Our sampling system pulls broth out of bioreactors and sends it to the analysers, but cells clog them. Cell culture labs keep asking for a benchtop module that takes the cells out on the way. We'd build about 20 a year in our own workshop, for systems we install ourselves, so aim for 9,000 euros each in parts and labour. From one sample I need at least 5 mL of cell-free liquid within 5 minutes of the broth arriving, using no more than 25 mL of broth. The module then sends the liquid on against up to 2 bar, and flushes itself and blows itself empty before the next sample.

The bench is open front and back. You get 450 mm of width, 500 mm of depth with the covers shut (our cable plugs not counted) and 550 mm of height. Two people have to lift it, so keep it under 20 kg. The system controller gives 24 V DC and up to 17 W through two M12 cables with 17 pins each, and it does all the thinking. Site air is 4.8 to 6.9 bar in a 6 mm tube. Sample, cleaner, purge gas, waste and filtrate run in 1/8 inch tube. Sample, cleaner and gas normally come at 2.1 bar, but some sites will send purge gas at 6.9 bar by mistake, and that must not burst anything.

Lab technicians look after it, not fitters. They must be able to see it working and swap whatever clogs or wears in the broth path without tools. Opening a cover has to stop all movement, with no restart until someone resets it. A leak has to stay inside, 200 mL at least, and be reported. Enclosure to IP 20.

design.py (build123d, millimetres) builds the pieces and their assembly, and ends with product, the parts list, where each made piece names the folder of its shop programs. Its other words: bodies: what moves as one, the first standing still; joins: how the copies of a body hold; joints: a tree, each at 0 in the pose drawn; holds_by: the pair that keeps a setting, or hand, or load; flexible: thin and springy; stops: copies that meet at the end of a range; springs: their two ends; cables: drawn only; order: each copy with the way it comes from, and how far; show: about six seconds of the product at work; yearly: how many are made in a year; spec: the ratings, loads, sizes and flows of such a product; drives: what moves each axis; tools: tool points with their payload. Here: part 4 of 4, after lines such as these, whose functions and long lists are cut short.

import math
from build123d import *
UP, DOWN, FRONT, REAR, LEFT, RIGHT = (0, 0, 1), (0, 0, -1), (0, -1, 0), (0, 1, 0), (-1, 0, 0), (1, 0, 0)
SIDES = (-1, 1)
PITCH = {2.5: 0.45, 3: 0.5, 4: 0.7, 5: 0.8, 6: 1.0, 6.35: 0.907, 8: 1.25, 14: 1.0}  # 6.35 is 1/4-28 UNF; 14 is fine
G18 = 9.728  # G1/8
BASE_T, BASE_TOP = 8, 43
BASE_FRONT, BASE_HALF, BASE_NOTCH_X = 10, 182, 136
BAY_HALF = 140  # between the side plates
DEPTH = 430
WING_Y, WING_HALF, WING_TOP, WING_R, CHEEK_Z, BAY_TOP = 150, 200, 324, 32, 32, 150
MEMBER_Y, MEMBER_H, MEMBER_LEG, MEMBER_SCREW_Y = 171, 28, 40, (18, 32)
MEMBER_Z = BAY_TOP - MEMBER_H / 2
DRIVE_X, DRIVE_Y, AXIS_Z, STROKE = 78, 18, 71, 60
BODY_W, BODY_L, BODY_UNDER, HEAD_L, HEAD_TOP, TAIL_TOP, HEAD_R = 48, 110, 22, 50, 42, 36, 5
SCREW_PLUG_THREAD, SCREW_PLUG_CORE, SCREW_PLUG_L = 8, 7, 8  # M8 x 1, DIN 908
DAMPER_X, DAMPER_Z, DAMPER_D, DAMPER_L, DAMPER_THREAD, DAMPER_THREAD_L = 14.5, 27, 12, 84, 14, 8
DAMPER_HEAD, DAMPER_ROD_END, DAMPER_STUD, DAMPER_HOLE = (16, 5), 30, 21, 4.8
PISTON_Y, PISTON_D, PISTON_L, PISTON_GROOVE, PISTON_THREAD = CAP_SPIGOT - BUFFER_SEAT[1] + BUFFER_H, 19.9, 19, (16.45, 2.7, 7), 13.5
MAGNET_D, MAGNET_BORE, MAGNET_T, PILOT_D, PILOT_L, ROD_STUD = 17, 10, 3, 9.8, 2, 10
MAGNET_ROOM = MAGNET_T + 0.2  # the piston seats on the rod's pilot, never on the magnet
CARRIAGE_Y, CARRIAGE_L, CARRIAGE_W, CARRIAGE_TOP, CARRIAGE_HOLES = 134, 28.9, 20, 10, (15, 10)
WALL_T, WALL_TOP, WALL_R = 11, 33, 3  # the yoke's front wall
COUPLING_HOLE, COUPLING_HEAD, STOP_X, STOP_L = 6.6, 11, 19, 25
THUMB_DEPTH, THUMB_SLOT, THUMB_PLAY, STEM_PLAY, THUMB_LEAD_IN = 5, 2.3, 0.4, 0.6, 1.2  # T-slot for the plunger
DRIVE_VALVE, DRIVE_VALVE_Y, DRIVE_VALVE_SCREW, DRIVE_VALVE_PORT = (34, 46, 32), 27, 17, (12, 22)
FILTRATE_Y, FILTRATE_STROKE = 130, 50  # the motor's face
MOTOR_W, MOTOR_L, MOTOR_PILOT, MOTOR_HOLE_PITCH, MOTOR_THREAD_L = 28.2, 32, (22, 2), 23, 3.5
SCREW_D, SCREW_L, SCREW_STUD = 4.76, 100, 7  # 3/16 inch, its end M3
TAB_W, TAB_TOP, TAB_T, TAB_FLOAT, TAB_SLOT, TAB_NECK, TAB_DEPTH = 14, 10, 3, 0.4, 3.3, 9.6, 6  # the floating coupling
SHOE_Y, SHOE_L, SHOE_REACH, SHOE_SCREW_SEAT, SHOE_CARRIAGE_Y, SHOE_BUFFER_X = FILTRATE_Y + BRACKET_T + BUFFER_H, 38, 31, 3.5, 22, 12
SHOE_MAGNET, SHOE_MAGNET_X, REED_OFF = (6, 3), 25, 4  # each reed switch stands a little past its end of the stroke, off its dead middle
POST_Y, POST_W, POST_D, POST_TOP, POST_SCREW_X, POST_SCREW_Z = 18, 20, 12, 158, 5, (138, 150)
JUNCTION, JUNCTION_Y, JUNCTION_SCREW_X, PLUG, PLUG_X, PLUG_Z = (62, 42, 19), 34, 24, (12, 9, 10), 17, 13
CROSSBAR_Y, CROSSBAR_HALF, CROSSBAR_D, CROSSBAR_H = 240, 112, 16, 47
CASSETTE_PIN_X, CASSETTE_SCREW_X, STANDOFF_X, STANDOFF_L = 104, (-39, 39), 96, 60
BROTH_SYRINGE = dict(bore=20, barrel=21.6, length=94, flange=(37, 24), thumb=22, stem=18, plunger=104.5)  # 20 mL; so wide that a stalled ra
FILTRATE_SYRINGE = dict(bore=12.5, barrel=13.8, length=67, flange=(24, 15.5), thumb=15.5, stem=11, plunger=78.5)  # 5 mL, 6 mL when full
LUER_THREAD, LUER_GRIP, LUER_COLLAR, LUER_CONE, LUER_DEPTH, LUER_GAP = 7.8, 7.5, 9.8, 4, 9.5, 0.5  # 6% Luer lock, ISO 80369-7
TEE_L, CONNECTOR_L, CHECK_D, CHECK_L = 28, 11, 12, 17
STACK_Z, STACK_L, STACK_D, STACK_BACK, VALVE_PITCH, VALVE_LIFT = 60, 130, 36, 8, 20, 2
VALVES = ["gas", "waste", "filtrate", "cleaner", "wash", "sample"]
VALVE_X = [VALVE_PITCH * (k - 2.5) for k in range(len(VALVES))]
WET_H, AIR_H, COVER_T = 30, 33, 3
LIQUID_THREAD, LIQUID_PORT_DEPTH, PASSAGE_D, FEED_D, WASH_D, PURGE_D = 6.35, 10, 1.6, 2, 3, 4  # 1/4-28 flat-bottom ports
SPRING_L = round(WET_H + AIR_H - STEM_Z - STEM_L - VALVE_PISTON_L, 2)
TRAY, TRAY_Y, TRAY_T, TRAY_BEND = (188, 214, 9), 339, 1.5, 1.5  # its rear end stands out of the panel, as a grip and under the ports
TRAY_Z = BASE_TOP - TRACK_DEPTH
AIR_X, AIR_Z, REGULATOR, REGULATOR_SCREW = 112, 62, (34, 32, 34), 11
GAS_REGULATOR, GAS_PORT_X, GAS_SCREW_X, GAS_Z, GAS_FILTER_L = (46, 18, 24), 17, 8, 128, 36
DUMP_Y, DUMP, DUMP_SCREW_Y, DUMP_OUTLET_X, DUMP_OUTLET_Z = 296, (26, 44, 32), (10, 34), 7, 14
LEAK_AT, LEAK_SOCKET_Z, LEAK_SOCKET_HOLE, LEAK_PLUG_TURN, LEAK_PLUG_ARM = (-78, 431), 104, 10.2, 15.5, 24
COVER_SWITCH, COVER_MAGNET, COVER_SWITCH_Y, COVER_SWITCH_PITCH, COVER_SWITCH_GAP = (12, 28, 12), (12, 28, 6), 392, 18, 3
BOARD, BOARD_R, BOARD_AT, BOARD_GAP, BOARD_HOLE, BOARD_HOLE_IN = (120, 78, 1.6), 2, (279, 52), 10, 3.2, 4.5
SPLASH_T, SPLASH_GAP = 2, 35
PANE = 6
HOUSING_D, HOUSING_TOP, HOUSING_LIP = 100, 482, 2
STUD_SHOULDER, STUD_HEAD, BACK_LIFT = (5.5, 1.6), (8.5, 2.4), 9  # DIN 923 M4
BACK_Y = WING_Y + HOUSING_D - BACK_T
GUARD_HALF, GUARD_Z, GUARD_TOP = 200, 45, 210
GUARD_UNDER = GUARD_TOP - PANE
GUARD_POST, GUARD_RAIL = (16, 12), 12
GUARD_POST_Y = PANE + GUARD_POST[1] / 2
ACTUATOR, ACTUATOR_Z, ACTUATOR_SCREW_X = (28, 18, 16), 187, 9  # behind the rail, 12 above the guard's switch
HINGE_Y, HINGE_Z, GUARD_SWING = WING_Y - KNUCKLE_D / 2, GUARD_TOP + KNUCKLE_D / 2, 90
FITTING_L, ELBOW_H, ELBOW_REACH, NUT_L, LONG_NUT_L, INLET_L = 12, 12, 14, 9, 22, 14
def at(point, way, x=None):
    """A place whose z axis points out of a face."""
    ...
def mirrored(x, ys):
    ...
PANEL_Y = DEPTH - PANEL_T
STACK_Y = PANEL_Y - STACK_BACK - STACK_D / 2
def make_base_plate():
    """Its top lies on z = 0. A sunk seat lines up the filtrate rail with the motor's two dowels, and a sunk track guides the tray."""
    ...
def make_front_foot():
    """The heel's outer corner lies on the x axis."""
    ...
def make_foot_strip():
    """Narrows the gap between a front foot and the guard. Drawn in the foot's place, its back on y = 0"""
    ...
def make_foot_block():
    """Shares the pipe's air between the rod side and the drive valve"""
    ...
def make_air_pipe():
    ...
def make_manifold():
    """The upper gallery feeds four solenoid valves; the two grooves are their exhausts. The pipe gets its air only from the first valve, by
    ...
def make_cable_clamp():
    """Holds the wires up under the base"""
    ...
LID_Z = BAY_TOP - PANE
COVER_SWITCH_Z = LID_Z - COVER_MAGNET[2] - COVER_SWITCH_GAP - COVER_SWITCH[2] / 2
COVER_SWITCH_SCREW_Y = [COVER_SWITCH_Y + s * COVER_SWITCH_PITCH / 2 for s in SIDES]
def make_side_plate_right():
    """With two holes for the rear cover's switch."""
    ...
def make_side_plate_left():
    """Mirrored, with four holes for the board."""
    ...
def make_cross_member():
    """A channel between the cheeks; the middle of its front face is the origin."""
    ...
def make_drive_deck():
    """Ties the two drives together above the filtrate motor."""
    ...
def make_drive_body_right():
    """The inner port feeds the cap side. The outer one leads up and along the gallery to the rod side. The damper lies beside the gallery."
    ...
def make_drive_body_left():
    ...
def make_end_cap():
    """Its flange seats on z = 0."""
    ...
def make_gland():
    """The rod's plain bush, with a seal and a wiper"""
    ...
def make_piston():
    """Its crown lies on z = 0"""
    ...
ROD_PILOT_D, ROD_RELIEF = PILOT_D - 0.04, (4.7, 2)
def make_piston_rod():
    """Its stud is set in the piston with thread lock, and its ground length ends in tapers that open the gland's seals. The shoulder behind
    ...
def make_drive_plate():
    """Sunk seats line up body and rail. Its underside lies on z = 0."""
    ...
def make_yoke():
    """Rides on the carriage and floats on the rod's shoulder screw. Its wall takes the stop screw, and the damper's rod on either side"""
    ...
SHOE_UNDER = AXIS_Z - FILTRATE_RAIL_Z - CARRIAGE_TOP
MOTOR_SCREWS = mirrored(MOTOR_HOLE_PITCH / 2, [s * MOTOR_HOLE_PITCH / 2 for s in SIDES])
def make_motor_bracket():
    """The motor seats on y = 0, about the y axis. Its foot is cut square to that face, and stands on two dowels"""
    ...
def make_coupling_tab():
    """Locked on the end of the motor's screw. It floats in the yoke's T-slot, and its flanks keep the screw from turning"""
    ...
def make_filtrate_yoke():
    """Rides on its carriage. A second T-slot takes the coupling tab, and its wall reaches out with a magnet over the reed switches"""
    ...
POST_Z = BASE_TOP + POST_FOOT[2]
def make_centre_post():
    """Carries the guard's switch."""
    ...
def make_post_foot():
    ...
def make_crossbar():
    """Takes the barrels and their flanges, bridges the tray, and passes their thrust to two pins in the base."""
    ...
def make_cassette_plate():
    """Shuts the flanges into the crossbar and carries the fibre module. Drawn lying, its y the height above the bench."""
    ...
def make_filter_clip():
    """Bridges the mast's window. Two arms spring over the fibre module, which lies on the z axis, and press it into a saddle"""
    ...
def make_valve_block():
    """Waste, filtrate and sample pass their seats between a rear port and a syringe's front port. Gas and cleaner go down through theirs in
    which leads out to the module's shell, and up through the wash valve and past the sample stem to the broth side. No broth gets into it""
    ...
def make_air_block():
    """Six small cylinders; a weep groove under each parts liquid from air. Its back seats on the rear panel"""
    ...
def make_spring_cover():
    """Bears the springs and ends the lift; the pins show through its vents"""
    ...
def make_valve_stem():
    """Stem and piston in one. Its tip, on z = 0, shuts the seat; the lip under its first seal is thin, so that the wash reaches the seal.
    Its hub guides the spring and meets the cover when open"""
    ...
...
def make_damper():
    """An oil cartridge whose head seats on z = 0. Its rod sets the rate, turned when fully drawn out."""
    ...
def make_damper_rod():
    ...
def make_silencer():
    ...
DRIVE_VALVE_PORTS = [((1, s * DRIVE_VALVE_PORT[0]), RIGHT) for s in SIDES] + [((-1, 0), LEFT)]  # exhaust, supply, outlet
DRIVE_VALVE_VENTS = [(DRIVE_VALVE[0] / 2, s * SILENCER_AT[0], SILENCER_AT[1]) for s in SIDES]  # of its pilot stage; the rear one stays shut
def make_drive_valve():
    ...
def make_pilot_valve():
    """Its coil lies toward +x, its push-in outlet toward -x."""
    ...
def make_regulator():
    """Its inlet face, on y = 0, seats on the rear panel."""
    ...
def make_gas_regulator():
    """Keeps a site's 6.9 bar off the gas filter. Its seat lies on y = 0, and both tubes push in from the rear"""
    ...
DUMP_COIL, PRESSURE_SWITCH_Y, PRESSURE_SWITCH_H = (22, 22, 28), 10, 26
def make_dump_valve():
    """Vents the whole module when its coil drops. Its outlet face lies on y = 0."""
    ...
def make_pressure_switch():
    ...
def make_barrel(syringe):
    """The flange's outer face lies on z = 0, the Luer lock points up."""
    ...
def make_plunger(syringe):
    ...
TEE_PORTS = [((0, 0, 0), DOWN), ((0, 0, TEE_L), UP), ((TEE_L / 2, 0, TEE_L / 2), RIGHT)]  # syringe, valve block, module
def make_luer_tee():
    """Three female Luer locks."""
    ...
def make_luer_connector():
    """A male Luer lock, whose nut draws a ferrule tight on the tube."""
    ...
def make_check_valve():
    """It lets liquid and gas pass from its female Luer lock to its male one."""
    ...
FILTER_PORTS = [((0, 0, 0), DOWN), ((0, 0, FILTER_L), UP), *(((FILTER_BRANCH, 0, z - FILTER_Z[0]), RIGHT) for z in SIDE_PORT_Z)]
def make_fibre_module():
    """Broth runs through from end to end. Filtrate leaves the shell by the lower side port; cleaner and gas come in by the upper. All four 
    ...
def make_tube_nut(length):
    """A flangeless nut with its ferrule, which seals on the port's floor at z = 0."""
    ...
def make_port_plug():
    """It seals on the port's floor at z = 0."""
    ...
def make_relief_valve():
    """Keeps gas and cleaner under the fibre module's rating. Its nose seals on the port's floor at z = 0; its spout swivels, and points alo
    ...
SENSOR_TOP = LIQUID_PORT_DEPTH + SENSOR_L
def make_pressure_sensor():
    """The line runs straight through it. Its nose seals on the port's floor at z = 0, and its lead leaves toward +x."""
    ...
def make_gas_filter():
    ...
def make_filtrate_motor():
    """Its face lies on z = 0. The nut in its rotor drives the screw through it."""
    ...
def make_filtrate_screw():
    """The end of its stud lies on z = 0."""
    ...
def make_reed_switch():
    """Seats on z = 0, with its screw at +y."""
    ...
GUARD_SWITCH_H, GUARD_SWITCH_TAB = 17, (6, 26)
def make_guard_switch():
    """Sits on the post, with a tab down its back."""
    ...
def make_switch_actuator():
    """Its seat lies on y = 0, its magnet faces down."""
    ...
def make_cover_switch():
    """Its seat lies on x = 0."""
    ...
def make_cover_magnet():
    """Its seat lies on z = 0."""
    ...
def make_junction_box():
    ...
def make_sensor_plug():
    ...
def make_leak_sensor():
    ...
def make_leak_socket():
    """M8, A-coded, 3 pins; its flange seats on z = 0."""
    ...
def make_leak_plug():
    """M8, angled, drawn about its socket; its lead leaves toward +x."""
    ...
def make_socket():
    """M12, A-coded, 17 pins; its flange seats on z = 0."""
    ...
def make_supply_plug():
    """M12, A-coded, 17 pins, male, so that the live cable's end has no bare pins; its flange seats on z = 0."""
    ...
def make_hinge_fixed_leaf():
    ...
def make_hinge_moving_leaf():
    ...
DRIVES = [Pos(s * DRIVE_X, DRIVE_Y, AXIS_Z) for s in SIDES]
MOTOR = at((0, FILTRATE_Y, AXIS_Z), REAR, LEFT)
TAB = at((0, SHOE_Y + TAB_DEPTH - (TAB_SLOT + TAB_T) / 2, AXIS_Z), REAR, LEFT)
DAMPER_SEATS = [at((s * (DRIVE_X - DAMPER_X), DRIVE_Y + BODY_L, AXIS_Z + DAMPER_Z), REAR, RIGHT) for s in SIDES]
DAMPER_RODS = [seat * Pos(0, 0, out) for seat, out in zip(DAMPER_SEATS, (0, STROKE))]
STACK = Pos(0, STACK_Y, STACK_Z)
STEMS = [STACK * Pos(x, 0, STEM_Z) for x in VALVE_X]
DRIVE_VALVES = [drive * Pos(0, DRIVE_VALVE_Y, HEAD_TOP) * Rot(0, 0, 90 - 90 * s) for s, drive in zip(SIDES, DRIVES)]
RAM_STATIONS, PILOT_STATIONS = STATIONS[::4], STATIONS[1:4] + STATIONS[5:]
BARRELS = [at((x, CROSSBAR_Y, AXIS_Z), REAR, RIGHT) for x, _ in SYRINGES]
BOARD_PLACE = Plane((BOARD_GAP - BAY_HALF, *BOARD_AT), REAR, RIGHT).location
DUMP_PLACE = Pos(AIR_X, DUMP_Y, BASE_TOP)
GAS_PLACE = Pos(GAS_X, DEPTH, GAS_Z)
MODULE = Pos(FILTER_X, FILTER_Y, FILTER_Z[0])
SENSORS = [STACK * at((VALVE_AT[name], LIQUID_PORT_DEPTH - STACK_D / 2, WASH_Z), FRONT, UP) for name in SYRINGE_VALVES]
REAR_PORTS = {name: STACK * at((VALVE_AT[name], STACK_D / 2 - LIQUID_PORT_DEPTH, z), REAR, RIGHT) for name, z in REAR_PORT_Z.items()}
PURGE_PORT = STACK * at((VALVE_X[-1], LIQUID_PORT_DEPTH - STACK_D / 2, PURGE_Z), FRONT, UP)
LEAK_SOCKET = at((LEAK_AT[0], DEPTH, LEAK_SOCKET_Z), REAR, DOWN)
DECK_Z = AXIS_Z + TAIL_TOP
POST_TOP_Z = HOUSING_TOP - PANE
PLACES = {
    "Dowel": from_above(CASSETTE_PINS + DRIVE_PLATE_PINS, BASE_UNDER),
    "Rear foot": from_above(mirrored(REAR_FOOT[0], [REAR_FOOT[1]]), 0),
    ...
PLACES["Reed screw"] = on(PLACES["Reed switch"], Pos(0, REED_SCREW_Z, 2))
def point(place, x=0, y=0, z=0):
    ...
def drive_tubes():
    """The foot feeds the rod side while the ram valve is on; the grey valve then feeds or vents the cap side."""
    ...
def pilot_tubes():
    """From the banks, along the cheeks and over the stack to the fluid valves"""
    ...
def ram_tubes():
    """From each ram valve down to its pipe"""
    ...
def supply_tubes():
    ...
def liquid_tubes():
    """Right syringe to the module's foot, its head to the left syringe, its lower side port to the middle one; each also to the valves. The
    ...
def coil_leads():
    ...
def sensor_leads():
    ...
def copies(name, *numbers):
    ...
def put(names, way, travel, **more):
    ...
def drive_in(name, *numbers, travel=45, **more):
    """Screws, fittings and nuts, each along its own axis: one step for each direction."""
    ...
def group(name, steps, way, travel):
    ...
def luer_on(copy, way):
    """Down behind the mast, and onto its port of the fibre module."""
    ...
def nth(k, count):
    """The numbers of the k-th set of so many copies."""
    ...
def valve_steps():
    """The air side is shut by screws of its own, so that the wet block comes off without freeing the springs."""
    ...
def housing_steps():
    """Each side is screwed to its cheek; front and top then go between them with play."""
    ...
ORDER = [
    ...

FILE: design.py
    *drive_in("Drive valve screw", travel=70),
    *group("dump valve", [{"put": ["Dump valve-1"]}, put("Pressure switch-1", UP, 40), *drive_in("Dump fitting"), *drive_in("Supply fitting", 3)], UP, 140), *drive_in("Dump screw", travel=60),
    *group("left side", [{"put": ["Side plate left-1"]}, put(copies("Board standoff"), RIGHT, 20), *drive_in("Board screw", *nth(0, 4)), put("Interface board-1", RIGHT, 20),
                         *drive_in("Cover standoff"), put("Splash cover-1", RIGHT, 20), *drive_in("Board screw", *nth(1, 4)), put("Guard buffer-1", FRONT, 20)], LEFT, 100),
    *group("right side", [{"put": ["Side plate right-1"]}, put("Guard buffer-2", FRONT, 20), put("Cover switch-1", LEFT, 20), *drive_in("Cover switch screw", 1, 2)], RIGHT, 100),
    *drive_in("Cheek screw", travel=80),
    *group("rear panel", [{"put": ["Rear panel-1"]}, *drive_in("Panel nut", travel=15), *drive_in("Supply plug"), *drive_in("Signal socket"), *drive_in("Socket nut"),
                          *drive_in("Leak socket"), *drive_in("Leak socket nut"), put("Regulator-1", FRONT, 50), *drive_in("Regulator screw"), *drive_in("Supply fitting", 1, 2),
                          put("Gas regulator-1", REAR, 50), *drive_in("Gas regulator screw")], REAR, 70),
    *drive_in("Panel screw", travel=80),
    {"group": "fluid valves", "steps": valve_steps()}, {"put": ["@fluid valves"], "path": [[0, -25, 0], [0, 0, 300]]},
    *drive_in("Stack mount screw"), *drive_in("Long tube nut"), put("Gas filter-1", REAR, 45), *drive_in("Gas connector"),
    # The cross member's nuts are pressed in before its powder coat
    *group("cross member", [{"put": ["Cross member-1"]}, *drive_in("Member nut", travel=15)], UP, 350), *drive_in("Member screw", travel=80),
    *housing_steps(),

    # The cassette goes into the finished frame as it does at every change: in from the rear, down, forward, and down onto its pins and into the three yokes.
    {"group": "cassette", "steps": [
        {"put": ["Crossbar-1"]}, put(["Broth barrel-1", "Broth plunger-1"], FRONT, 100), put(["Broth barrel-2", "Broth plunger-2"], FRONT, 100),
        put(["Filtrate barrel-1", "Filtrate plunger-1"], FRONT, 100), *drive_in("Luer tee"), *drive_in("Check valve", 2), *drive_in("Luer connector", 4, 5, 6),
        *group("mast", [{"put": ["Cassette plate-1"]}, put(copies("Filter clip"), FRONT, 30), *drive_in("Clip screw"),
                        put(copies("Cassette standoff"), FRONT, 20), *drive_in("Standoff screw"), put(copies("Stop buffer", 1, 2, 3), FRONT, 20)], UP, 80),
        *drive_in("Cassette screw", travel=90)]},
    {"put": ["@cassette"], "path": [[0, 0, 24], [0, 20, 0], [0, 0, 80], [0, 300, 0]]}, put("Fibre module-1", REAR, 220),
    luer_on("Check valve-1", RIGHT), *(luer_on(f"Luer connector-{n}", way) for n, way in ((1, DOWN), (2, UP), (3, RIGHT), (7, RIGHT))),
    {"put": copies("Luer connector", 8, 9, 10), "path": [[0, 11, 0], [0, 0, 420]]},
    {"put": copies("Cassette thumb screw"), "path": [[0, -45, 0], [0, 0, 400]]},
    {"group": "rear cover", "steps": [{"put": ["Housing back-1"]}, *drive_in("Back nut", travel=15), put("Rear lid-1", UP, 350), *drive_in("Back screw", travel=350),
                                      put("Cover magnet-1", DOWN, 20), *drive_in("Cover switch screw", 3, 4, travel=350)]},
    {"put": ["@rear cover"], "path": [[0, 0, BACK_LIFT], [0, 250, 0]]}, *drive_in("Lid screw", travel=350),
    # The tray slides into the finished robot, as it does after every cleaning.
    *group("tray", [{"put": ["Drip tray-1"]}, put("Leak sensor-1", UP, 20)], REAR, TRAY[1] + 10), put("Leak plug-1", REAR, 40),
    put(copies("Cable clamp"), DOWN, 40), *drive_in("Clamp screw"),
    *group("guard", [{"put": ["Guard front-1"]}, put(copies("Guard post"), REAR, 30),
                     *group("guard rail", [{"put": ["Guard rail-1"]}, put("Switch actuator-1", REAR, 20), *drive_in("Actuator screw")], REAR, 30),
                     put("Guard side-1", LEFT, 20), put("Guard side-2", RIGHT, 20), put("Guard top-1", UP, 20), *drive_in("Guard screw"), *drive_in("Guard edge screw"),
                     put(["Hinge moving leaf-1", "Hinge fixed leaf-1"], UP, 20), *drive_in("Leaf screw"), *drive_in("Hinge washer", travel=170), *drive_in("Hinge nut", travel=170)], FRONT, 170),
    *drive_in("Hinge screw", travel=170),
]

if __name__ == "__main__":
    button_m3x6, button_m3x16 = make_button_screw(3, 6), make_button_screw(3, 16)
    button_m4x8, button_m4x10, button_m4x12, button_m4x14, button_m4x16, button_m4x35 = (make_button_screw(4, length) for length in (8, 10, 12, 14, 16, 35))
    cap_m3x8, cap_m3x20, cap_m3x25, cap_m3x30 = (make_cap_screw(3, length) for length in (8, 20, 25, 30))
    sunk_m4x12, plug_m5, thumb_m4x12, nut_m4, washer_m4 = make_sunk_screw(4, 12), make_set_screw(5, 4), make_thumb_screw(12), make_nut(4, 7, 3.2), make_ring(9, 4.3, 0.8)
    fitting, elbow, buffer, clinch_nut = make_push_in(), make_push_in_elbow(), make_buffer(), make_clinch_nut()

    def every(places, piece):
        return [place * piece for place in (PLACES[places] if isinstance(places, str) else places)]

    assembly = Compound(children=[
        Pos(0, 0, BASE_TOP) * make_base_plate(),  # Base plate-1
        *every("Dowel", make_pin(6, 16, 0.6)),  # Dowel
        *every("Rear foot", make_levelling_foot()),  # Rear foot
        *every("Rear foot", make_levelling_pad()),  # Rear foot pad
        *every("Rear foot nut", make_nut(8, 13, 6.8)),  # Rear foot nut
        *every("Foot", make_front_foot()),  # Front foot
        *every("Foot strip", make_foot_strip()),  # Foot strip
        *every("Foot", make_foot_block()),  # Foot block
        *every("Foot screw", button_m4x35),  # Foot screw
        *every("Foot block screw", button_m4x10),  # Foot block screw
        *every("Foot elbow", elbow),  # Foot elbow
        *every("Foot plug", plug_m5),  # Foot plug
        *every("Air pipe", make_air_pipe()),  # Air pipe
        *every("Pipe O-ring", make_o_ring(5.5, 1.5)),  # Pipe O-ring
        *every("Manifold", make_manifold()),  # Manifold
        *every("Manifold screw", button_m4x16),  # Manifold screw
        *every("Manifold plug", plug_m5),  # Manifold plug
        *every("Manifold elbow", elbow),  # Manifold elbow
        *every("Manifold fitting", fitting),  # Manifold fitting
        *every(PILOT_STATIONS, make_pilot_valve()),  # Pilot valve
        *every(RAM_STATIONS, make_pilot_valve()),  # Ram valve
        *every("Pilot screw", cap_m3x20),  # Pilot screw
        *every("Exhaust fitting", fitting),  # Exhaust fitting
        *every("Grommet", make_grommet()),  # Grommet
        *every("Cable clamp", make_cable_clamp()),  # Cable clamp
        *every("Clamp screw", button_m4x16),  # Clamp screw
        Pos(-BAY_HALF, WING_Y, 0) * make_side_plate_left(),  # Side plate left-1
        Pos(BAY_HALF, WING_Y, 0) * make_side_plate_right(),  # Side plate right-1
        *every("Cheek screw", button_m4x10),  # Cheek screw
        Pos(0, MEMBER_Y, MEMBER_Z) * make_cross_member(),  # Cross member-1
        *every("Member nut", clinch_nut),  # Member nut
        *every("Member screw", button_m4x10),  # Member screw
        Pos(0, 0, DECK_Z) * make_drive_deck(),  # Drive deck-1
        *every("Deck screw", button_m4x10),  # Deck screw
        *every("Guard buffer", buffer),  # Guard buffer
        DRIVES[0] * make_drive_body_left(),  # Drive body left-1
        DRIVES[1] * make_drive_body_right(),  # Drive body right-1
        *every("Drilling plug", plug_m5),  # Drilling plug
        *every("Gallery plug", make_set_screw(6, 6)),  # Gallery plug
        *every("Screw plug", make_screw_plug()),  # Screw plug
        *every(DAMPER_SEATS, make_damper()),  # Damper
        *every(DAMPER_RODS, make_damper_rod()),  # Damper rod
        *every("Damper nut", nut_m4),  # Damper nut
        *every("Drive fitting", fitting),  # Drive fitting
        *every("Reed switch", make_reed_switch()),  # Reed switch
        *every("Reed screw", cap_m3x8),  # Reed screw
        *every("End cap", make_end_cap()),  # End cap
        *every("Cap O-ring", make_o_ring(19.5, 1.5)),  # Cap O-ring
        *every("Cap buffer", buffer),  # Cap buffer
        *every("Cap screw", cap_m3x8),  # Cap screw
        *every("Gland", make_gland()),  # Gland
        *every("Gland O-ring", make_o_ring(17.5, 1.5)),  # Gland O-ring
        *every("Rod seal", make_o_ring(14.5, 2)),  # Rod seal
        *every("Rod wiper", make_o_ring(15, 1.5)),  # Rod wiper
        *every("Gland screw", cap_m3x8),  # Gland screw
        *every("Piston", make_piston()),  # Piston
        *every("Piston seal", make_o_ring(16.5, 2)),  # Piston seal
        *every("Piston magnet", make_ring(MAGNET_D, MAGNET_BORE, MAGNET_T)),  # Piston magnet
        *every("Piston rod", make_piston_rod()),  # Piston rod
        *every("Drive plate", make_drive_plate()),  # Drive plate
        *every("Body screw", sunk_m4x12),  # Body screw
        *every("Drive plate screw", button_m4x14),  # Drive plate screw
        *every("Rail", make_rail()),  # Rail
        *every("Rail screw", cap_m3x8),  # Rail screw
        *every("Carriage", make_carriage()),  # Carriage
        *every("Yoke", make_yoke()),  # Yoke
        *every("Yoke screw", cap_m3x20),  # Yoke screw
        *every("Coupling screw", make_shoulder_screw()),  # Coupling screw
        *every("Stop screw", make_hex_bolt(STOP_L)),  # Stop screw
        *every("Stop nut", nut_m4),  # Stop nut
        *every(DRIVE_VALVES, make_drive_valve()),  # Drive valve
        *every("Drive valve screw", cap_m3x30),  # Drive valve screw
        *every("Drive valve fitting", fitting),  # Drive valve fitting
        *every("Silencer", make_silencer()),  # Silencer
        Pos(0, FILTRATE_Y, AXIS_Z) * make_motor_bracket(),  # Motor bracket-1
        *every("Bracket dowel", make_pin(4, 12, 0.4)),  # Bracket dowel
        *every("Bracket screw", button_m4x16),  # Bracket screw
        MOTOR * make_filtrate_motor(),  # Filtrate motor-1
        *every("Motor screw", make_cap_screw(2.5, 8)),  # Motor screw
        TAB * Pos(0, 0, TAB_T) * make_filtrate_screw(),  # Filtrate screw-1
        TAB * make_coupling_tab(),  # Coupling tab-1
        TAB * Rot(180, 0, 0) * make_nut(3, 5.5, 2.4),  # Tab nut-1
        Pos(SHOE_MAGNET_X, SHOE_Y + WALL_T / 2, AXIS_Z - SHOE_UNDER) * make_pin(*SHOE_MAGNET, 0.15),  # Yoke magnet-1
        Pos(0, SHOE_Y, AXIS_Z) * make_filtrate_yoke(),  # Filtrate yoke-1
        *every("Filtrate yoke screw", cap_m3x25),  # Filtrate yoke screw
        Pos(0, POST_Y + POST_D / 2, POST_Z) * make_centre_post(),  # Centre post-1
        Pos(0, BASE_FRONT, BASE_TOP) * make_post_foot(),  # Post foot-1
        *every("Post screw", sunk_m4x12),  # Post screw
        *every("Post foot screw", button_m4x12),  # Post foot screw
        Pos(0, POST_Y, POST_TOP) * make_guard_switch(),  # Guard switch-1
        *every("Switch screw", button_m3x16),  # Switch screw
        Pos(0, JUNCTION_Y, BASE_TOP) * make_junction_box(),  # Junction box-1
        *every("Junction screw", button_m4x12),  # Junction screw
        *every("Sensor plug", make_sensor_plug()),  # Sensor plug
        Pos(0, CROSSBAR_Y, BASE_TOP) * make_crossbar(),  # Crossbar-1
        Plane.XZ.offset(-CROSSBAR_Y).location * make_cassette_plate(),  # Cassette plate-1
        *every("Cassette screw", thumb_m4x12),  # Cassette screw
        *every(BARRELS[::2], make_barrel(BROTH_SYRINGE)),  # Broth barrel
        *every("Broth plunger", make_plunger(BROTH_SYRINGE)),  # Broth plunger
        BARRELS[1] * make_barrel(FILTRATE_SYRINGE),  # Filtrate barrel-1
        at((0, SHOE_Y + SHOE_L - THUMB_DEPTH, AXIS_Z), REAR, RIGHT) * make_plunger(FILTRATE_SYRINGE),  # Filtrate plunger-1
        *every("Luer tee", make_luer_tee()),  # Luer tee
        *every("Check valve", make_check_valve()),  # Check valve
        *every("Luer connector", make_luer_connector()),  # Luer connector
        *every("Stop buffer", buffer),  # Stop buffer
        *every("Filter clip", make_filter_clip()),  # Filter clip
        *every("Clip screw", make_button_screw(3, 12)),  # Clip screw
        MODULE * make_fibre_module(),  # Fibre module-1
        *every("Cassette standoff", make_nut(4, 7, STANDOFF_L)),  # Cassette standoff
        *every("Standoff screw", button_m4x12),  # Standoff screw
        *every("Cassette thumb screw", thumb_m4x12),  # Cassette thumb screw
        STACK * make_valve_block(),  # Valve block-1
        STACK * Pos(0, 0, WET_H) * make_air_block(),  # Air block-1
        STACK * Pos(0, 0, WET_H + AIR_H) * make_spring_cover(),  # Spring cover-1
        *every("Stack dowel", make_pin(4, 12, 0.4)),  # Stack dowel
        *every(STEMS, make_valve_stem()),  # Valve stem
        *every("Stem O-ring", make_o_ring(4.2, 1)),  # Stem O-ring
        *every("Valve piston O-ring", make_o_ring(15, 1.5)),  # Valve piston O-ring
        *every("Valve spring", make_valve_spring()),  # Valve spring
        *every("Cover screw", button_m4x14),  # Cover screw
        *every("Stack washer", washer_m4),  # Stack washer
        *every("Stack screw", make_cap_screw(4, 40)),  # Stack screw
        *every("Stack mount screw", button_m4x10),  # Stack mount screw
        *every("Pilot elbow", elbow),  # Pilot elbow
        *every("Pressure sensor", make_pressure_sensor()),  # Pressure sensor
        *every("Tube nut", make_tube_nut(NUT_L)),  # Tube nut
        *every("Port plug", make_port_plug()),  # Port plug
        *every("Relief valve", make_relief_valve()),  # Relief valve
        *every("Long tube nut", make_tube_nut(LONG_NUT_L)),  # Long tube nut
        REAR_PORTS["gas"] * make_gas_filter(),  # Gas filter-1
        *every("Gas connector", make_luer_connector()),  # Gas connector
        Pos(0, TRAY_Y, TRAY_Z) * make_drip_tray(),  # Drip tray-1
        Pos(*LEAK_AT, TRAY_Z + TRAY_T) * make_leak_sensor(),  # Leak sensor-1
        LEAK_SOCKET * make_leak_socket(),  # Leak socket-1
        *every("Leak socket nut", make_nut(10, 12, 2.5)),  # Leak socket nut
        LEAK_SOCKET * make_leak_plug(),  # Leak plug-1
        Pos(0, DEPTH, 0) * make_rear_panel(),  # Rear panel-1
        *every("Panel nut", clinch_nut),  # Panel nut
        *every("Panel screw", button_m4x8),  # Panel screw
        *every("Supply plug", make_supply_plug()),  # Supply plug
        *every("Signal socket", make_socket()),  # Signal socket
        *every("Socket nut", make_nut(16, 19, 3)),  # Socket nut
        Pos(AIR_X, PANEL_Y, AIR_Z) * make_regulator(),  # Regulator-1
        *every("Regulator screw", button_m4x8),  # Regulator screw
        GAS_PLACE * make_gas_regulator(),  # Gas regulator-1
        *every("Gas regulator screw", button_m4x8),  # Gas regulator screw
        *every("Supply fitting", make_push_in(G18, 6, 13, INLET_L, 5.5)),  # Supply fitting
        DUMP_PLACE * make_dump_valve(),  # Dump valve-1
        DUMP_PLACE * Pos(0, PRESSURE_SWITCH_Y, DUMP[2]) * make_pressure_switch(),  # Pressure switch-1
        *every("Dump fitting", fitting),  # Dump fitting
        *every("Dump screw", button_m4x16),  # Dump screw
        BOARD_PLACE * make_interface_board(),  # Interface board-1
        *every("Board standoff", make_nut(3, 5.5, BOARD_GAP)),  # Board standoff
        *every("Cover standoff", make_cover_standoff()),  # Cover standoff
        BOARD_PLACE * Pos(0, 0, BOARD[2] + SPLASH_GAP) * make_splash_cover(),  # Splash cover-1
        *every("Board screw", button_m3x6),  # Board screw
        Pos(0, 0, LID_Z) * make_rear_lid(),  # Rear lid-1
        *every("Lid screw", thumb_m4x12),  # Lid screw
        Pos(BAY_HALF, COVER_SWITCH_Y, COVER_SWITCH_Z) * make_cover_switch(),  # Cover switch-1
        Pos(COVER_MAGNET_X, COVER_SWITCH_Y, LID_Z) * make_cover_magnet(),  # Cover magnet-1
        *every("Cover switch screw", make_button_screw(3, 10)),  # Cover switch screw
        Plane.XZ.offset(-WING_Y - PANE).location * make_housing_front(),  # Housing front-1
        *every("Housing side", make_housing_side()),  # Housing side
        Pos(0, 0, POST_TOP_Z) * make_housing_top(),  # Housing top-1
        *every("Housing post", make_housing_post()),  # Housing post
        Pos(0, BACK_Y, 0) * make_housing_back(),  # Housing back-1
        at((0, WING_Y + PANE, BACKING_Z), REAR, RIGHT) * make_hinge_backing(),  # Hinge backing-1
        *every("Housing screw", button_m4x12),  # Housing screw
        *every("Housing frame screw", button_m4x16),  # Housing frame screw
        *every("Back nut", clinch_nut),  # Back nut
        *every("Back screw", button_m4x10),  # Back screw
        *every("Wall stud", make_wall_stud()),  # Wall stud
        Pos(0, 0, GUARD_UNDER) * make_guard_top(),  # Guard top-1
        Plane.XZ.offset(-PANE).location * make_guard_front(),  # Guard front-1
        *every("Guard side", make_guard_side()),  # Guard side
        *every("Guard post", make_guard_post()),  # Guard post
        Pos(0, GUARD_POST_Y, GUARD_RAIL_Z) * make_guard_rail(),  # Guard rail-1
        Pos(0, PANE + GUARD_RAIL, ACTUATOR_Z) * make_switch_actuator(),  # Switch actuator-1
        *every("Actuator screw", cap_m3x25),  # Actuator screw
        *every("Guard screw", button_m4x12),  # Guard screw
        *every("Guard edge screw", button_m3x16),  # Guard edge screw
        Pos(0, HINGE_Y, HINGE_Z) * make_hinge_fixed_leaf(),  # Hinge fixed leaf-1
        Pos(0, HINGE_Y, HINGE_Z) * make_hinge_moving_leaf(),  # Hinge moving leaf-1
        *every("Hinge screw", button_m4x14),  # Hinge screw
        *every("Leaf screw", button_m4x16),  # Leaf screw
        *every("Hinge washer", washer_m4),  # Hinge washer
        *every("Hinge nut", make_lock_nut()),  # Hinge nut
    ])


def thread(male, d, start, end, pitch=None):
    return {"male": male, "d": d, "pitch": pitch or PITCH[d], "from": list(start), "to": list(end)}


def stud(d, z0, z1, pitch=None):
    return thread(True, d, (0, 0, z0), (0, 0, z1), pitch)


def tap(d, start, way, depth, pitch=None):
    """A tapped hole in a face that looks the given way."""
    return thread(False, d, start, Vector(start) - Vector(way) * depth, pitch)


def female_luer(mouth, way):
    return thread(True, LUER_THREAD, mouth, Vector(mouth) - Vector(way) * LUER_GRIP, 2.5)


def male_luer(mouth, way):
    return tap(LUER_THREAD, mouth, way, LUER_GRIP + LUER_GAP, 2.5)


def made(material, finish, *names, **more):
    return {name: {"folder": name.lower().replace(" ", "_"), "material": material, "finish": finish, **more} for name in names}


def standard(size, *names, finish="stainless steel"):
    return {name: {"bought": size, "finish": finish} for name in names}


def unit(size, material, finish, grams, *names, threads=()):
    return {name: {"bought": size, "material": material, "finish": finish, "grams": grams, **({"threads": list(threads)} if threads else {})} for name in names}


def ram(k):
    return [*(f"{name}-{k + 1}" for name in ("Piston", "Piston seal", "Piston magnet", "Piston rod", "Carriage", "Yoke", "Coupling screw", "Stop screw", "Stop nut",
                                             "Damper rod", "Broth plunger")), *copies("Yoke screw", *nth(k, 4)), *copies("Damper nut", *nth(k, 2))]


ALUMINIUM, RED = "aluminium 6061-T6", "#c4161c paint"
STEPPER = "non-captive lead screw stepper motor NEMA 11 x 32, 5 V 0.42 A, screw 4.76 x 100, 0.0127 mm a step, 45 N"
RAIL = "profile rail and carriage miniature 9, standard, 90 long, 1.86 kN"
DAMPER = "oil damper cartridge 12 x 60, M14 x 1, both ways, no dead stroke, adjustable 2 to 40 N s/mm, 180 N"
HINGE = "torque hinge 102 x 40, 4 N m, stops at 90 degrees, for M4"
LEVELLING_FOOT = "levelling foot M8 x 30, base 30, rubber pad, 80 kg"
INLETS = {name: point(place, z=-1) for name, place in REAR_PORTS.items()}
WASTE_MOUTH, FILTRATE_MOUTH, BROTH_MOUTH, PURGE_MOUTH = (point(place, z=-1) for place in (*SENSORS, PURGE_PORT))
FLOWS = {"waste": (INLETS["waste"], WASTE_MOUTH), "filtrate": (INLETS["filtrate"], FILTRATE_MOUTH), "gas": (INLETS["gas"], PURGE_MOUTH),
         "cleaner": (INLETS["cleaner"], PURGE_MOUTH), "wash": (PURGE_MOUTH, BROTH_MOUTH), "sample": (INLETS["sample"], BROTH_MOUTH)}
DRAWN_OFF = round(FILTRATE_STROKE * (FILTRATE_SYRINGE["bore"] / BROTH_SYRINGE["bore"]) ** 2)  # of a broth stroke, by one filling of the filtrate syringe

product = {
    "name": "Automated bioreactor sampling robot: cell removal module",
    "yearly": 20,
    "pieces": {
        **made(ALUMINIUM, "black anodised", "Base plate", "Drive plate", "Drive body left", "Drive body right", "End cap", "Yoke", "Filtrate yoke", "Crossbar", "Motor bracket"),
        **made(ALUMINIUM, "aluminium", "Foot block", "Foot strip", "Manifold", "Centre post", "Post foot", "Air block", "Spring cover", "Housing post", "Hinge backing", "Guard post", "Guard rail"),
        **made("phosphor bronze", "phosphor bronze", "Piston", threads=[tap(6, (0, 0, PISTON_L - PILOT_L), UP, PISTON_THREAD - PILOT_L)]),
        **made("aluminium 5052-H32", RED, "Side plate left", "Side plate right", "Cross member", "Drive deck"),
        **made("stainless steel 304", "stainless steel", "Front foot", "Drip tray", "Rear panel", "Housing back"),
        **made("stainless steel 304", "stainless steel", "Coupling tab", threads=[tap(3, (0, 0, TAB_T), UP, TAB_T)]),
        **made("stainless steel 304", "stainless steel", "Valve spring"),
        **made("stainless steel 303", "stainless steel", "Air pipe"),
        **made("stainless steel 303", "stainless steel", "Piston rod", threads=[stud(6, -MAGNET_ROOM - PILOT_L - ROD_RELIEF[1], -MAGNET_ROOM - PILOT_L - ROD_STUD)]),
        **made("phosphor bronze", "phosphor bronze", "Gland"),
        **made("acetal (POM)", "black plastic", "Cable clamp"),
        **made("acetal (POM)", "white plastic", "Filter clip"),
        **made("PPSU", "#cdb98f plastic", "Valve block"),  # PEEK
        **made("PTFE", "white plastic", "Valve stem"),  # PFA
        **made("acrylic", "clear", "Cassette plate"),
        **made("acrylic", "#8cb4ae clear", "Housing front", "Housing side", "Housing top"),
        **made("PC", "clear", "Guard top", "Guard front", "Guard side", "Rear lid", "Splash cover"),
        **made("FR4", "green plastic", "Interface board"),
        **standard("ISO7380 M3x6", "Board screw"),
        **standard("ISO7380 M3x10", "Cover switch screw"),
        **standard("ISO7380 M3x12", "Clip screw"),
        **standard("ISO7380 M3x16", "Switch screw", "Guard edge screw"),
        **standard("ISO7380 M4x8", "Panel screw", "Regulator screw", "Gas regulator screw"),
        **standard("ISO7380 M4x10", "Cheek screw", "Member screw", "Deck screw", "Foot block screw", "Stack mount screw", "Back screw"),
        **standard("ISO7380 M4x12", "Post foot screw", "Junction screw", "Standoff screw", "Housing screw", "Guard screw"),
        **standard("ISO7380 M4x14", "Hinge screw", "Cover screw"),
        **standard("ISO7380 M4x14", "Drive plate screw", finish="blackened steel"),
        **standard("ISO7380 M4x16", "Bracket screw", "Manifold screw", "Clamp screw", "Dump screw", "Housing frame screw", "Leaf screw"),
        **standard("ISO7380 M4x35", "Foot screw"),
        **standard("ISO4762 M2.5x8", "Motor screw"),  # set with thread lock
        **standard("ISO4762 M3x8", "Reed screw", "Cap screw", "Gland screw", "Rail screw", finish="blackened steel"),
        **standard("ISO4762 M3x20", "Pilot screw", "Yoke screw"),  # the yokes' screws are set with thread lock
        **standard("ISO4762 M3x25", "Filtrate yoke screw", "Actuator screw"),
        **standard("ISO4762 M3x30", "Drive valve screw"),
        **standard("ISO4762 M4x40", "Stack screw"),
        **standard("ISO10642 M4x12", "Body screw", "Post screw"),
        **standard("ISO4026 M5x4", "Foot plug", "Manifold plug", "Drilling plug"),  # set in thread sealant
        **standard("ISO4026 M6x6", "Gallery plug"),  # set in thread sealant
        **standard("ISO4017 M4x25", "Stop screw"),
        **standard("ISO4032 M3", "Tab nut"),
        **standard("ISO4032 M4", "Stop nut", "Damper nut"),
        **standard("ISO10511 M4", "Hinge nut"),
        **standard("ISO4032 M8", "Rear foot nut"),
        **standard("ISO7089 M4", "Hinge washer", "Stack washer"),
        **standard("ISO2338 6x16", "Dowel"),
        **standard("ISO2338 4x12", "Stack dowel", "Bracket dowel"),
        **standard("MAGNET 6x3", "Yoke magnet", finish="nickel"),
        **standard("CLINCH M4", "Member nut", "Panel nut", "Back nut"),  # those in stainless sheet are the hardened kind
        **standard("FOOT 10x3", "Guard buffer", "Cap buffer", "Stop buffer", finish="black rubber"),
        # The sliding seals are fitted greased: PTFE grease in the drives and on the valves' pistons, food-grade silicone on the stems.
        **{name: {"bought": f"ORING {size}", "material": rubber, "finish": "black rubber"} for name, size, rubber in (
            ("Pipe O-ring", "5.5x1.5", "rubber NBR"), ("Cap O-ring", "19.5x1.5", "rubber NBR"), ("Gland O-ring", "17.5x1.5", "rubber NBR"), ("Rod seal", "14.5x2", "rubber NBR"),
            ("Rod wiper", "15x1.5", "rubber NBR"), ("Piston seal", "16.5x2", "rubber NBR"), ("Stem O-ring", "4.2x1", "rubber EPDM"), ("Valve piston O-ring", "15x1.5", "rubber NBR"))},
        **unit("knurled thumb screw M4 x 12, DIN 464", "stainless steel 303", "stainless steel", 8.7, "Cassette screw", "Cassette thumb screw", "Lid screw", threads=[stud(4, 0, -12)]),
        **unit("slotted shoulder screw M4 x 1.6, DIN 923", "stainless steel 303", "stainless steel", 1.7, "Wall stud", threads=[stud(4, 0, -5)]),
        **unit("shoulder screw 6 x 20, M5, ISO 7379, 12.9, thread lock", "alloy steel 12.9", "blackened steel", 8, "Coupling screw", threads=[stud(5, -2, -9.5)]),
        **unit("hexagon standoff M4 x 60, female-female", "brass", "nickel", 17, "Cassette standoff", threads=[tap(4, (0, 0, 0), DOWN, 10), tap(4, (0, 0, STANDOFF_L), UP, 10)]),
        **unit("hexagon standoff M3 x 10, female-female", "brass", "brass", 1.6, "Board standoff", threads=[tap(3, (0, 0, 0), DOWN, BOARD_GAP)]),
        **unit("male-female hexagon standoff M3 x 35 + 6, 5.5 across flats, brass", "brass", "brass", 7.8, "Cover standoff", threads=[stud(3, 0, -6), tap(3, (0, 0, SPLASH_GAP), UP, 6)]),
        **unit(LEVELLING_FOOT, "stainless steel 303", "stainless steel", 45, "Rear foot", threads=[stud(8, 18, BASE_TOP)]),
        **unit(LEVELLING_FOOT, "rubber", "black rubber", 3, "Rear foot pad"),
        "Grommet": {"bought": "slit rubber grommet for a 10 mm hole, 10 x 7, 8 mm panel", "material": "rubber", "finish": "black rubber", "grams": 0.6, "flexible": True},
        **unit("ring magnet 17 x 10 x 3, magnetised along, neodymium", "neodymium magnet", "nickel", 3.2, "Piston magnet"),
        **unit(RAIL, "stainless steel", "ground steel", 34, "Rail"),
        **unit(RAIL, "stainless steel", "ground steel", 16, "Carriage",
               threads=[tap(3, (x * CARRIAGE_HOLES[0] / 2, y * CARRIAGE_HOLES[1] / 2, CARRIAGE_TOP), UP, 3) for x in SIDES for y in SIDES]),
        **unit(HINGE, "stainless steel 304", "stainless steel", 45, "Hinge fixed leaf", "Hinge moving leaf"),
        **unit("miniature all-metal fitting M5, push-in, 4 mm tube, 10 bar", "brass, nickel plated", "nickel", 3, "Exhaust fitting", "Manifold fitting", "Drive fitting", "Drive valve fitting", "Dump fitting", threads=[stud(5, 0, -4)]),
        **unit("miniature all-metal banjo elbow M5, hexagon socket, push-in, 4 mm tube, 10 bar", "brass, nickel plated", "nickel", 5, "Foot elbow", "Manifold elbow", "Pilot elbow", threads=[stud(5, 0, -4)]),
        **unit("miniature all-metal fitting G1/8, push-in, 6 mm tube, 10 bar", "brass, nickel plated", "nickel", 10, "Supply fitting", threads=[stud(G18, 0, -5.5, 0.907)]),
        **unit("screw plug DIN908 M8x1, steel, hexagon socket 4", "mild steel S235", "blackened steel", 5.1, "Screw plug", threads=[stud(SCREW_PLUG_THREAD, 0, -SCREW_PLUG_L, 1)]),  # set in thread sealant
        **unit(DAMPER, "stainless steel 304", "stainless steel", 42, "Damper", threads=[stud(DAMPER_THREAD, 0, -DAMPER_THREAD_L)]),
        **unit(DAMPER, "stainless steel", "chrome", 14, "Damper rod", threads=[stud(4, DAMPER_ROD_END - DAMPER_STUD, DAMPER_ROD_END)]),
        **unit("porous plastic silencer M5", "HDPE", "#d2d0cc plastic", 1.5, "Silencer", threads=[stud(5, 0, -4)]),
        **unit("pneumatic solenoid valve 3/2, M5, 24 V DC 1.5 W, closed at rest", "aluminium", "#8e928e paint", 110, "Drive valve",
               threads=[tap(5, (x * DRIVE_VALVE[0] / 2, y, DRIVE_VALVE_PORT[1]), way, 6) for (x, y), way in DRIVE_VALVE_PORTS] + [tap(5, vent, RIGHT, 6) for vent in DRIVE_VALVE_VENTS]),
        **unit("pneumatic solenoid valve 3/2, 10 wide, for a manifold, with gasket, 24 V DC 0.55 W, 90 L/min, closed at rest", "PBT", "#c9c8c2 plastic", 22, "Pilot valve", "Ram valve"),
        **unit("pneumatic solenoid dump valve 3/2, G1/8, 24 V DC 2 W, vents at rest", "aluminium", "dark grey plastic", 130, "Dump valve",
               threads=[tap(G18, (0, DUMP[1], AIR_Z - BASE_TOP), REAR, 8, 0.907), tap(5, (0, PRESSURE_SWITCH_Y, DUMP[2]), UP, 6),
                        *(tap(5, (s * DUMP_OUTLET_X, 0, DUMP_OUTLET_Z), FRONT, 6) for s in SIDES), *(tap(4, (0, y, 0), DOWN, 10) for y in DUMP_SCREW_Y)]),
        **unit("air pressure regulator G1/8, preset to 4.8 bar and sealed, relieving, 10 bar in", "aluminium", "dark grey plastic", 120, "Regulator",
               threads=[tap(G18, (0, 0, 0), REAR, 8, 0.907), tap(G18, (0, -REGULATOR[1], 0), FRONT, 8, 0.907), *(tap(4, (x - AIR_X, 0, z - AIR_Z), REAR, 9) for x, z in REGULATOR_SCREWS)]),
        **unit("miniature pressure regulator for a panel, push-in for 1/8 inch tube, preset to 2.5 bar and sealed, relieving, 10 bar in", "aluminium", "dark grey plastic", 50, "Gas regulator",
               threads=[tap(4, (s * GAS_SCREW_X, 0, 0), FRONT, 9) for s in SIDES]),
        **unit("pressure switch M5, 4.2 bar, 24 V 0.5 A", "brass", "brass", 22, "Pressure switch", threads=[stud(5, 0, -4)]),
        **unit(STEPPER, "steel and aluminium", "black paint", 119, "Filtrate motor", threads=[tap(2.5, (x, y, 0), UP, MOTOR_THREAD_L) for x, y in MOTOR_SCREWS]),
        **unit(STEPPER, "stainless steel 303", "stainless steel", 12, "Filtrate screw", threads=[stud(3, -SCREW_STUD, 0)]),
        **unit("reed switch for cylinders, 24 V 50 mA", "PA6", "black plastic", 3, "Reed switch"),
        **unit("magnetic guard switch, 24 V 0.5 A, 20 mm reach, brass inserts", "PBT", "#dcdcd8 plastic", 14, "Guard switch",
               threads=[tap(3, (x, POST_D, z - POST_TOP), FRONT, GUARD_SWITCH_TAB[0]) for x, z in mirrored(POST_SCREW_X, POST_SCREW_Z)]),
        **unit("actuator magnet for the guard switch, housed", "PBT", "#dcdcd8 plastic", 18, "Switch actuator"),

        **unit("magnetic guard switch, 24 V 0.5 A, shuts within 6 mm, open from 10 mm, brass inserts", "PBT", "#dcdcd8 plastic", 9, "Cover switch",
               threads=[tap(3, (0, y - COVER_SWITCH_Y, 0), RIGHT, 8) for y in COVER_SWITCH_SCREW_Y]),
        **unit("flat actuator magnet, housed, brass inserts", "PBT", "#dcdcd8 plastic", 6, "Cover magnet",
               threads=[tap(3, (0, y - COVER_SWITCH_Y, 0), UP, COVER_MAGNET[2]) for y in COVER_SWITCH_SCREW_Y]),
        **unit("sensor junction box, 7 ways, 24 V 2 A", "PBT", "#a8a4a6 plastic", 45, "Junction box"),
        **unit("keyed sensor plug, 4 pins, 24 V 2 A", "PA6", "#f0553c plastic", 2, "Sensor plug"),
        **unit("leak sensor with 0.8 m of sensing cable, 24 V 20 mA, self-adhesive", "PVC", "blue plastic", 6, "Leak sensor"),
        **unit("circular connector M8 A, 3 pins, panel, front mount, 60 V, 3 A", "brass, nickel plated", "nickel", 6.2, "Leak socket", threads=[stud(10, 0, -12, 0.75), tap(8, (0, 0, 3), UP, 7, 1)]),
        **unit("panel nut M10 x 0.75", "brass, nickel plated", "nickel", 1, "Leak socket nut", threads=[tap(10, (0, 0, 2.5), UP, 2.5, 0.75)]),
        **unit("moulded angled sensor plug M8, 3 pins, 60 V 3 A", "PA6", "black plastic", 5.9, "Leak plug", threads=[stud(8, -3.5, 3, 1)]),
        **unit("flow-through pressure sensor 1/4-28, -1 to 6 bar, 24 V, two wires, 4 to 20 mA", "PEEK", "#cdb98f plastic", 8, "Pressure sensor",
               threads=[stud(LIQUID_THREAD, 2.5, 12), tap(LIQUID_THREAD, (0, 0, SENSOR_TOP), UP, LIQUID_PORT_DEPTH - 1.5)]),
        **unit("circular connector M12 A, 17 pins, panel, front mount, 30 V, 1.5 A", "brass, nickel plated", "nickel", 21, "Signal socket", threads=[stud(16, 0, -15, 1.5)]),
        **unit("circular panel plug M12 A, 17 pins, male, front mount, 30 V, 1.5 A", "brass, nickel plated", "nickel", 23, "Supply plug", threads=[stud(16, 0, -15, 1.5)]),
        **unit("panel nut M16 x 1.5", "brass, nickel plated", "nickel", 2.8, "Socket nut", threads=[tap(16, (0, 0, 3), UP, 3, 1.5)]),
        **unit("syringe 20 mL (24 mL), Luer lock", "PP", "clear", 6.5, "Broth barrel", threads=[male_luer((0, 0, BROTH_SYRINGE["length"] + LUER_GAP + LUER_GRIP), UP)]),
        **unit("syringe 20 mL (24 mL), Luer lock", "PP", "white plastic", 6, "Broth plunger"),
        **unit("syringe 5 mL (6 mL), Luer lock", "PP", "clear", 2.8, "Filtrate barrel", threads=[male_luer((0, 0, FILTRATE_SYRINGE["length"] + LUER_GAP + LUER_GRIP), UP)]),
        **unit("syringe 5 mL (6 mL), Luer lock", "PP", "white plastic", 2.4, "Filtrate plunger"),
        **unit("tee with three female Luer locks", "PP", "white plastic", 1.4, "Luer tee", threads=[female_luer(*port) for port in TEE_PORTS]),
        **unit("male Luer lock fitting with nut and ferrule, for 1/8 inch tube, 7 bar", "PP", "white plastic", 0.8, "Luer connector", "Gas connector", threads=[male_luer((0, 0, -LUER_GRIP), DOWN)]),
        **unit("Luer lock check valve, female inlet, male outlet, EPDM disc, opens at 0.02 bar, holds 6 bar", "PP", "white plastic", 1.3, "Check valve",
               threads=[male_luer((0, 0, -LUER_GRIP), DOWN), female_luer((0, 0, CHECK_L), UP)]),
        **unit("hollow fibre module, 20 cm2, 0.2 um pores, 0.5 mm fibres, four female Luer locks, 4 bar", "polysulfone", "#d5ddd8 plastic", 16, "Fibre module",
               threads=[female_luer(*port) for port in FILTER_PORTS]),
        **unit("flat-bottom port plug 1/4-28", "PEEK", "#cdb98f plastic", 1.1, "Port plug", threads=[stud(LIQUID_THREAD, 2.5, 12)]),
        **unit("miniature relief valve 1/4-28, flat bottom, EPDM seal, preset to 3 bar, bore 3, swivel outlet", "PEEK", "#cdb98f plastic", 4, "Relief valve", threads=[stud(LIQUID_THREAD, 2.5, 12)]),
        **unit("flangeless tube nut 1/4-28 with ferrule, for 1/8 inch tube", "PEEK", "#cdb98f plastic", 1, "Tube nut", threads=[stud(LIQUID_THREAD, 2.5, 12)]),
        **unit("extra-long flangeless tube nut 1/4-28 with ferrule, for 1/8 inch tube", "PEEK", "#cdb98f plastic", 1.4, "Long tube nut", threads=[stud(LIQUID_THREAD, 2.5, 12)]),
        **unit("sterile gas filter 13 mm, PTFE 0.2 um, 1/4-28", "PP", "white plastic", 2, "Gas filter", threads=[stud(LIQUID_THREAD, 2.5, 12), female_luer((0, 0, GAS_FILTER_L), UP)]),
    },
    "bodies": {
        "frame": ["Base plate-1"],
        "left ram": ram(0),
        "right ram": ram(1),
        "filtrate ram": ["Filtrate yoke-1", "Yoke magnet-1", "Carriage-3", "Filtrate screw-1", "Tab nut-1", "Coupling tab-1", "Filtrate plunger-1", *copies("Filtrate yoke screw")],
        **{f"{name} stem": [f"Valve stem-{k + 1}", f"Valve piston O-ring-{k + 1}", *copies("Stem O-ring", *nth(k, 2))] for k, name in enumerate(VALVES)},
        "guard": ["Guard top-1", "Guard front-1", "Guard rail-1", "Switch actuator-1", "Hinge moving leaf-1",
                  *(copy for name in ("Guard side", "Guard post", "Actuator screw", "Guard screw", "Guard edge screw", "Leaf screw", "Hinge washer", "Hinge nut") for copy in copies(name))],
    },
    "joins": [
        *([pin, "Base plate-1", "press"] for pin in copies("Dowel") + copies("Bracket dowel")),
        *([pin, "Air block-1", "press"] for pin in copies("Stack dowel")),
        *([nut, sheet, "press"] for name, sheet in (("Member nut", "Cross member-1"), ("Panel nut", "Rear panel-1"), ("Back nut", "Housing back-1")) for nut in copies(name)),
        *([buffer, seat, "glue"] for name, seats in (("Guard buffer", ("Side plate left-1", "Side plate right-1")), ("Cap buffer", copies("End cap")), ("Stop buffer", ["Cassette plate-1"] * 3 + ["Motor bracket-1"]))
          for buffer, seat in zip(copies(name), seats)),
        *([plug, "Junction box-1", "press"] for plug in copies("Sensor plug")),  # they latch, and pull out by hand
        *(["Fibre module-1", clip, "snap"] for clip in copies("Filter clip")),
        ["Yoke magnet-1", "Filtrate yoke-1", "glue"],
        ["Drip tray-1", "Base plate-1", "rests"],
        ["Leak sensor-1", "Drip tray-1", "glue"],
    ],
    "joints": [
        {"name": "left drive", "type": "slide", "on": "frame", "moves": "left ram", "at": [-DRIVE_X, DRIVE_Y + BODY_L, AXIS_Z], "axis": REAR, "range": [0, STROKE]},
        {"name": "right drive", "type": "slide", "on": "frame", "moves": "right ram", "at": [DRIVE_X, DRIVE_Y + BODY_L, AXIS_Z], "axis": REAR, "range": [-STROKE, 0]},
        {"name": "filtrate drive", "type": "slide", "on": "frame", "moves": "filtrate ram", "at": [0, FILTRATE_Y, AXIS_Z], "axis": REAR, "range": [0, FILTRATE_STROKE]},
        *({"name": f"{name} valve", "type": "slide", "on": "frame", "moves": f"{name} stem", "at": [x, STACK_Y, STACK_Z + WET_H], "axis": UP, "range": [0, VALVE_LIFT]}
          for name, x in zip(VALVES, VALVE_X)),
        {"name": "guard", "type": "hinge", "on": "frame", "moves": "guard", "at": [0, HINGE_Y, HINGE_Z], "axis": LEFT, "range": [0, GUARD_SWING],
         "holds_by": ["Hinge fixed leaf-1", "Hinge moving leaf-1"]},
    ],
    "stops": [
        {"joint": "left drive", "at": 0, "between": ["Piston-1", "Cap buffer-1"]},
        {"joint": "left drive", "at": STROKE, "between": ["Stop screw-1", "Stop buffer-1"]},
        {"joint": "right drive", "at": -STROKE, "between": ["Piston-2", "Cap buffer-2"]},
        {"joint": "right drive", "at": 0, "between": ["Stop screw-2", "Stop buffer-2"]},
        {"joint": "filtrate drive", "at": 0, "between": ["Filtrate yoke-1", "Stop buffer-4"]},
        {"joint": "filtrate drive", "at": FILTRATE_STROKE, "between": ["Filtrate yoke-1", "Stop buffer-3"]},
        *({"joint": f"{name} valve", "at": 0, "between": [f"Valve stem-{k + 1}", "Valve block-1"]} for k, name in enumerate(VALVES)),
        *({"joint": f"{name} valve", "at": VALVE_LIFT, "between": [f"Valve stem-{k + 1}", "Spring cover-1"]} for k, name in enumerate(VALVES)),
        {"joint": "guard", "at": 0, "between": ["Guard side-1", "Guard buffer-1"]},
        {"joint": "guard", "at": GUARD_SWING, "between": ["Hinge moving leaf-1", "Hinge fixed leaf-1"]},
    ],
    "springs": [{"copy": f"Valve spring-{k + 1}", "from": ["frame", point(seat, z=SPRING_L)], "to": [f"{name} stem", point(seat)]} for k, (name, seat) in enumerate(zip(VALVES, PLACES["Valve spring"]))],
    # The supply gives 0.48 to 0.69 MPa; the regulator is preset to 0.48 and sealed. The greased seals take 14 N in a broth drive and 12 N in a fluid valve.
    # Broth drives: 71 N push (peak) and 52 N pull (rated). With its ram valve off, as at rest and after a stop, a ram is vented on both sides: it stands within 2 mm,
    #   and gives way to the broth from 0.8 bar. No air way is throttled: the oil dampers, at 5 N s/mm, set the speeds, about 10 mm/s in filling and emptying.
    # Filtering: one ram pushes and the other is vented, so the broth is never sucked. They run at 2.8 mm/s (53 mL/min), with 1.5 bar before the module and 1.2 behind it,
    #   and change over when the pushing one arrives. The stepper draws 0.2 mm/s (1.5 mL/min, 44 L/m2h); the controller slows it to keep within 0.3 bar across the membrane,
    #   and reports a short sample if the filtrate falls to room pressure. It sends the filtrate on at 1 mm/s.
    # Worst case: the whole air force, 85 N with no friction, makes 2.7 bar in a broth syringe, and 3.7 across the membrane against a full vacuum, under the module's 4.
    #   The stepper stalls at 45 N, or 3.7 bar, which the check valve keeps from the module. The system sends sample, cleaner and gas at 2.1 bar.
    #   The gas regulator holds site gas at 2.5 bar. If it fails, or cleaner comes at more, the relief valve on the purge gallery opens at 3 bar and spills into the tray.
    # Cleaning: cleaner with waste open flushes the membrane backward; with wash open too, the fibres and the broth syringes; with filtrate open, the shell, the middle syringe
    #   and the outlet. Gas then blows the same ways empty, and is held on the shell with all other valves shut: a rising pressure in the broth lines shows a burst fibre.
    # For a change of the cassette it parks all three rams forward, where new plungers, pushed home, meet the lead-ins of the yokes.
    "drives": [
        {"joint": "left drive", "by": ["Drive body left-1", "Piston-1"], "rated": 50, "peak": 71, "speed": 10},
        {"joint": "right drive", "by": ["Drive body right-1", "Piston-2"], "rated": 50, "peak": 71, "speed": 10},
        {"joint": "filtrate drive", "by": ["Filtrate motor-1", "Filtrate screw-1"], "rated": 31, "peak": 45, "speed": 1},
        *({"joint": f"{name} valve", "by": ["Air block-1", f"Valve stem-{k + 1}"], "rated": 90, "peak": 96, "speed": 20} for k, name in enumerate(VALVES)),
    ],
    "tools": [
        *({"on": f"Broth plunger-{k + 1}", "at": point(place, z=BROTH_SYRINGE["plunger"]), "payload_kg": 0.019} for k, place in enumerate(PLACES["Broth plunger"])),
        {"on": "Filtrate plunger-1", "at": [0, SHOE_Y + SHOE_L - THUMB_DEPTH + FILTRATE_SYRINGE["plunger"], AXIS_Z], "payload_kg": 0.006},
    ],
    # Rails. +24V: from the system controller by the supply plug, fused at 1 A on the board; 0.7 A with everything on.
    #   +24V SAFE: the same behind the stop relay, 0.6 A; it feeds every coil and the stepper's driver.
    # Coils. Left and right drive valves (63 mA), two ram valves and six pilot valves (23 mA): one MOSFET and diode each, commanded through the supply plug,
    #   by two-core leads under the base. The dump valve (83 mA) hangs straight on +24V SAFE.
    # Stepper. A DRV8825 carrier on the board, set to 0.42 A, takes step, direction and wake from the supply plug; a four-core lead runs under the base.
    # Inputs. Six reed switches and the guard switch: junction box, ten-core trunk, board. Pressure switch, cover switch and the three pressure sensors: leads of their own.
    #   The leak sensor leaves with the tray, and plugs into the rear panel. All go out by the signal socket, the eight switched signals through 1 kOhm each (24 mA if shorted)
    #   and the sensors' loops through 220 Ohm; it also takes the outside stop button's loop.
    # Plugs. On the board, like plugs have like pins: coils JST PH 2, pressure switch and leak sensor PH 3, stepper PH 4, trunk PH 10, supply PH 16,
    #   signals PHD 16, cover switch XH 2, pressure sensors ZH 2.
    # Stop. Guard switch, cover switch and stop loop lie in series with the relay's coil; it holds itself, and picks up again only on the reset line.
    #   The cover switch opens during the 9 mm lift that frees the cover from its keyholes.
    #   100 Ohm and a 50 mA resettable fuse feed these contacts, so that a shorted stop cable draws 0.24 A at most and can't weld them.
    # Air. Rear inlet, regulator, dump valve, both manifolds; then through each ram valve to pipe, foot and drive.
    # The plugs on the leads' inner ends, and the lines from the rear ports to the rest of the system, are not drawn
    "cables": [*drive_tubes(), *pilot_tubes(), *ram_tubes(), *supply_tubes(), *liquid_tubes(), *coil_leads(), *sensor_leads()],
    "order": ORDER,
    "show": [
        {"move": {"filtrate valve": VALVE_LIFT}, "seconds": 0.2},
        {"move": {"filtrate drive": FILTRATE_STROKE}, "seconds": 0.6},
        {"move": {"filtrate valve": 0}, "seconds": 0.2},
        {"move": {"left drive": STROKE, "right drive": -STROKE}, "seconds": 0.9},
        {"move": {"left drive": DRAWN_OFF, "right drive": 0, "filtrate drive": 0}, "seconds": 1},
        {"move": {"waste valve": VALVE_LIFT, "filtrate valve": VALVE_LIFT}, "seconds": 0.2},
        {"move": {"left drive": STROKE, "filtrate drive": FILTRATE_STROKE}, "seconds": 0.6},
        {"move": {"filtrate valve": 0, "cleaner valve": VALVE_LIFT}, "seconds": 0.2},
        {"move": {"wash valve": VALVE_LIFT, "filtrate drive": 0}, "seconds": 0.4},
        {"move": {"filtrate valve": VALVE_LIFT, "filtrate drive": FILTRATE_STROKE}, "seconds": 0.4},
        {"move": {"cleaner valve": 0, "gas valve": VALVE_LIFT}, "seconds": 0.3},
        {"move": {"gas valve": 0, "wash valve": 0, "waste valve": 0, "filtrate valve": 0}, "seconds": 0.2},
        {"move": {"sample valve": VALVE_LIFT, "right drive": -STROKE}, "seconds": 0.6},
        {"move": {"sample valve": 0, "guard": GUARD_SWING}, "seconds": 1},
    ],
    "spec": {
        "size": [2 * GUARD_HALF, None, HOUSING_TOP + HOUSING_LIP],
        "grams": 14000,
        "volts": 24, "watts": 17, "ip": 20,
        "loads": [*({"in": f"Drive body {side}-1", "bar": 14} for side in ("left", "right")),  # proof pressure: twice the supply
                  {"in": "Air block-1", "bar": 6.9}, {"in": "Valve block-1", "bar": 4},
                  {"on": "Crossbar-1", "newtons": 200, "way": REAR, "at": [0, CROSSBAR_Y, AXIS_Z]}],
        "flows": [{"of": "water", "bar": 4, "in": inlet, "out": outlet, "open": {f"{name} valve": VALVE_LIFT}, "shut": {f"{name} valve": 0}, "bore": 1.2}
                  for name, (inlet, outlet) in FLOWS.items()],
    },
}
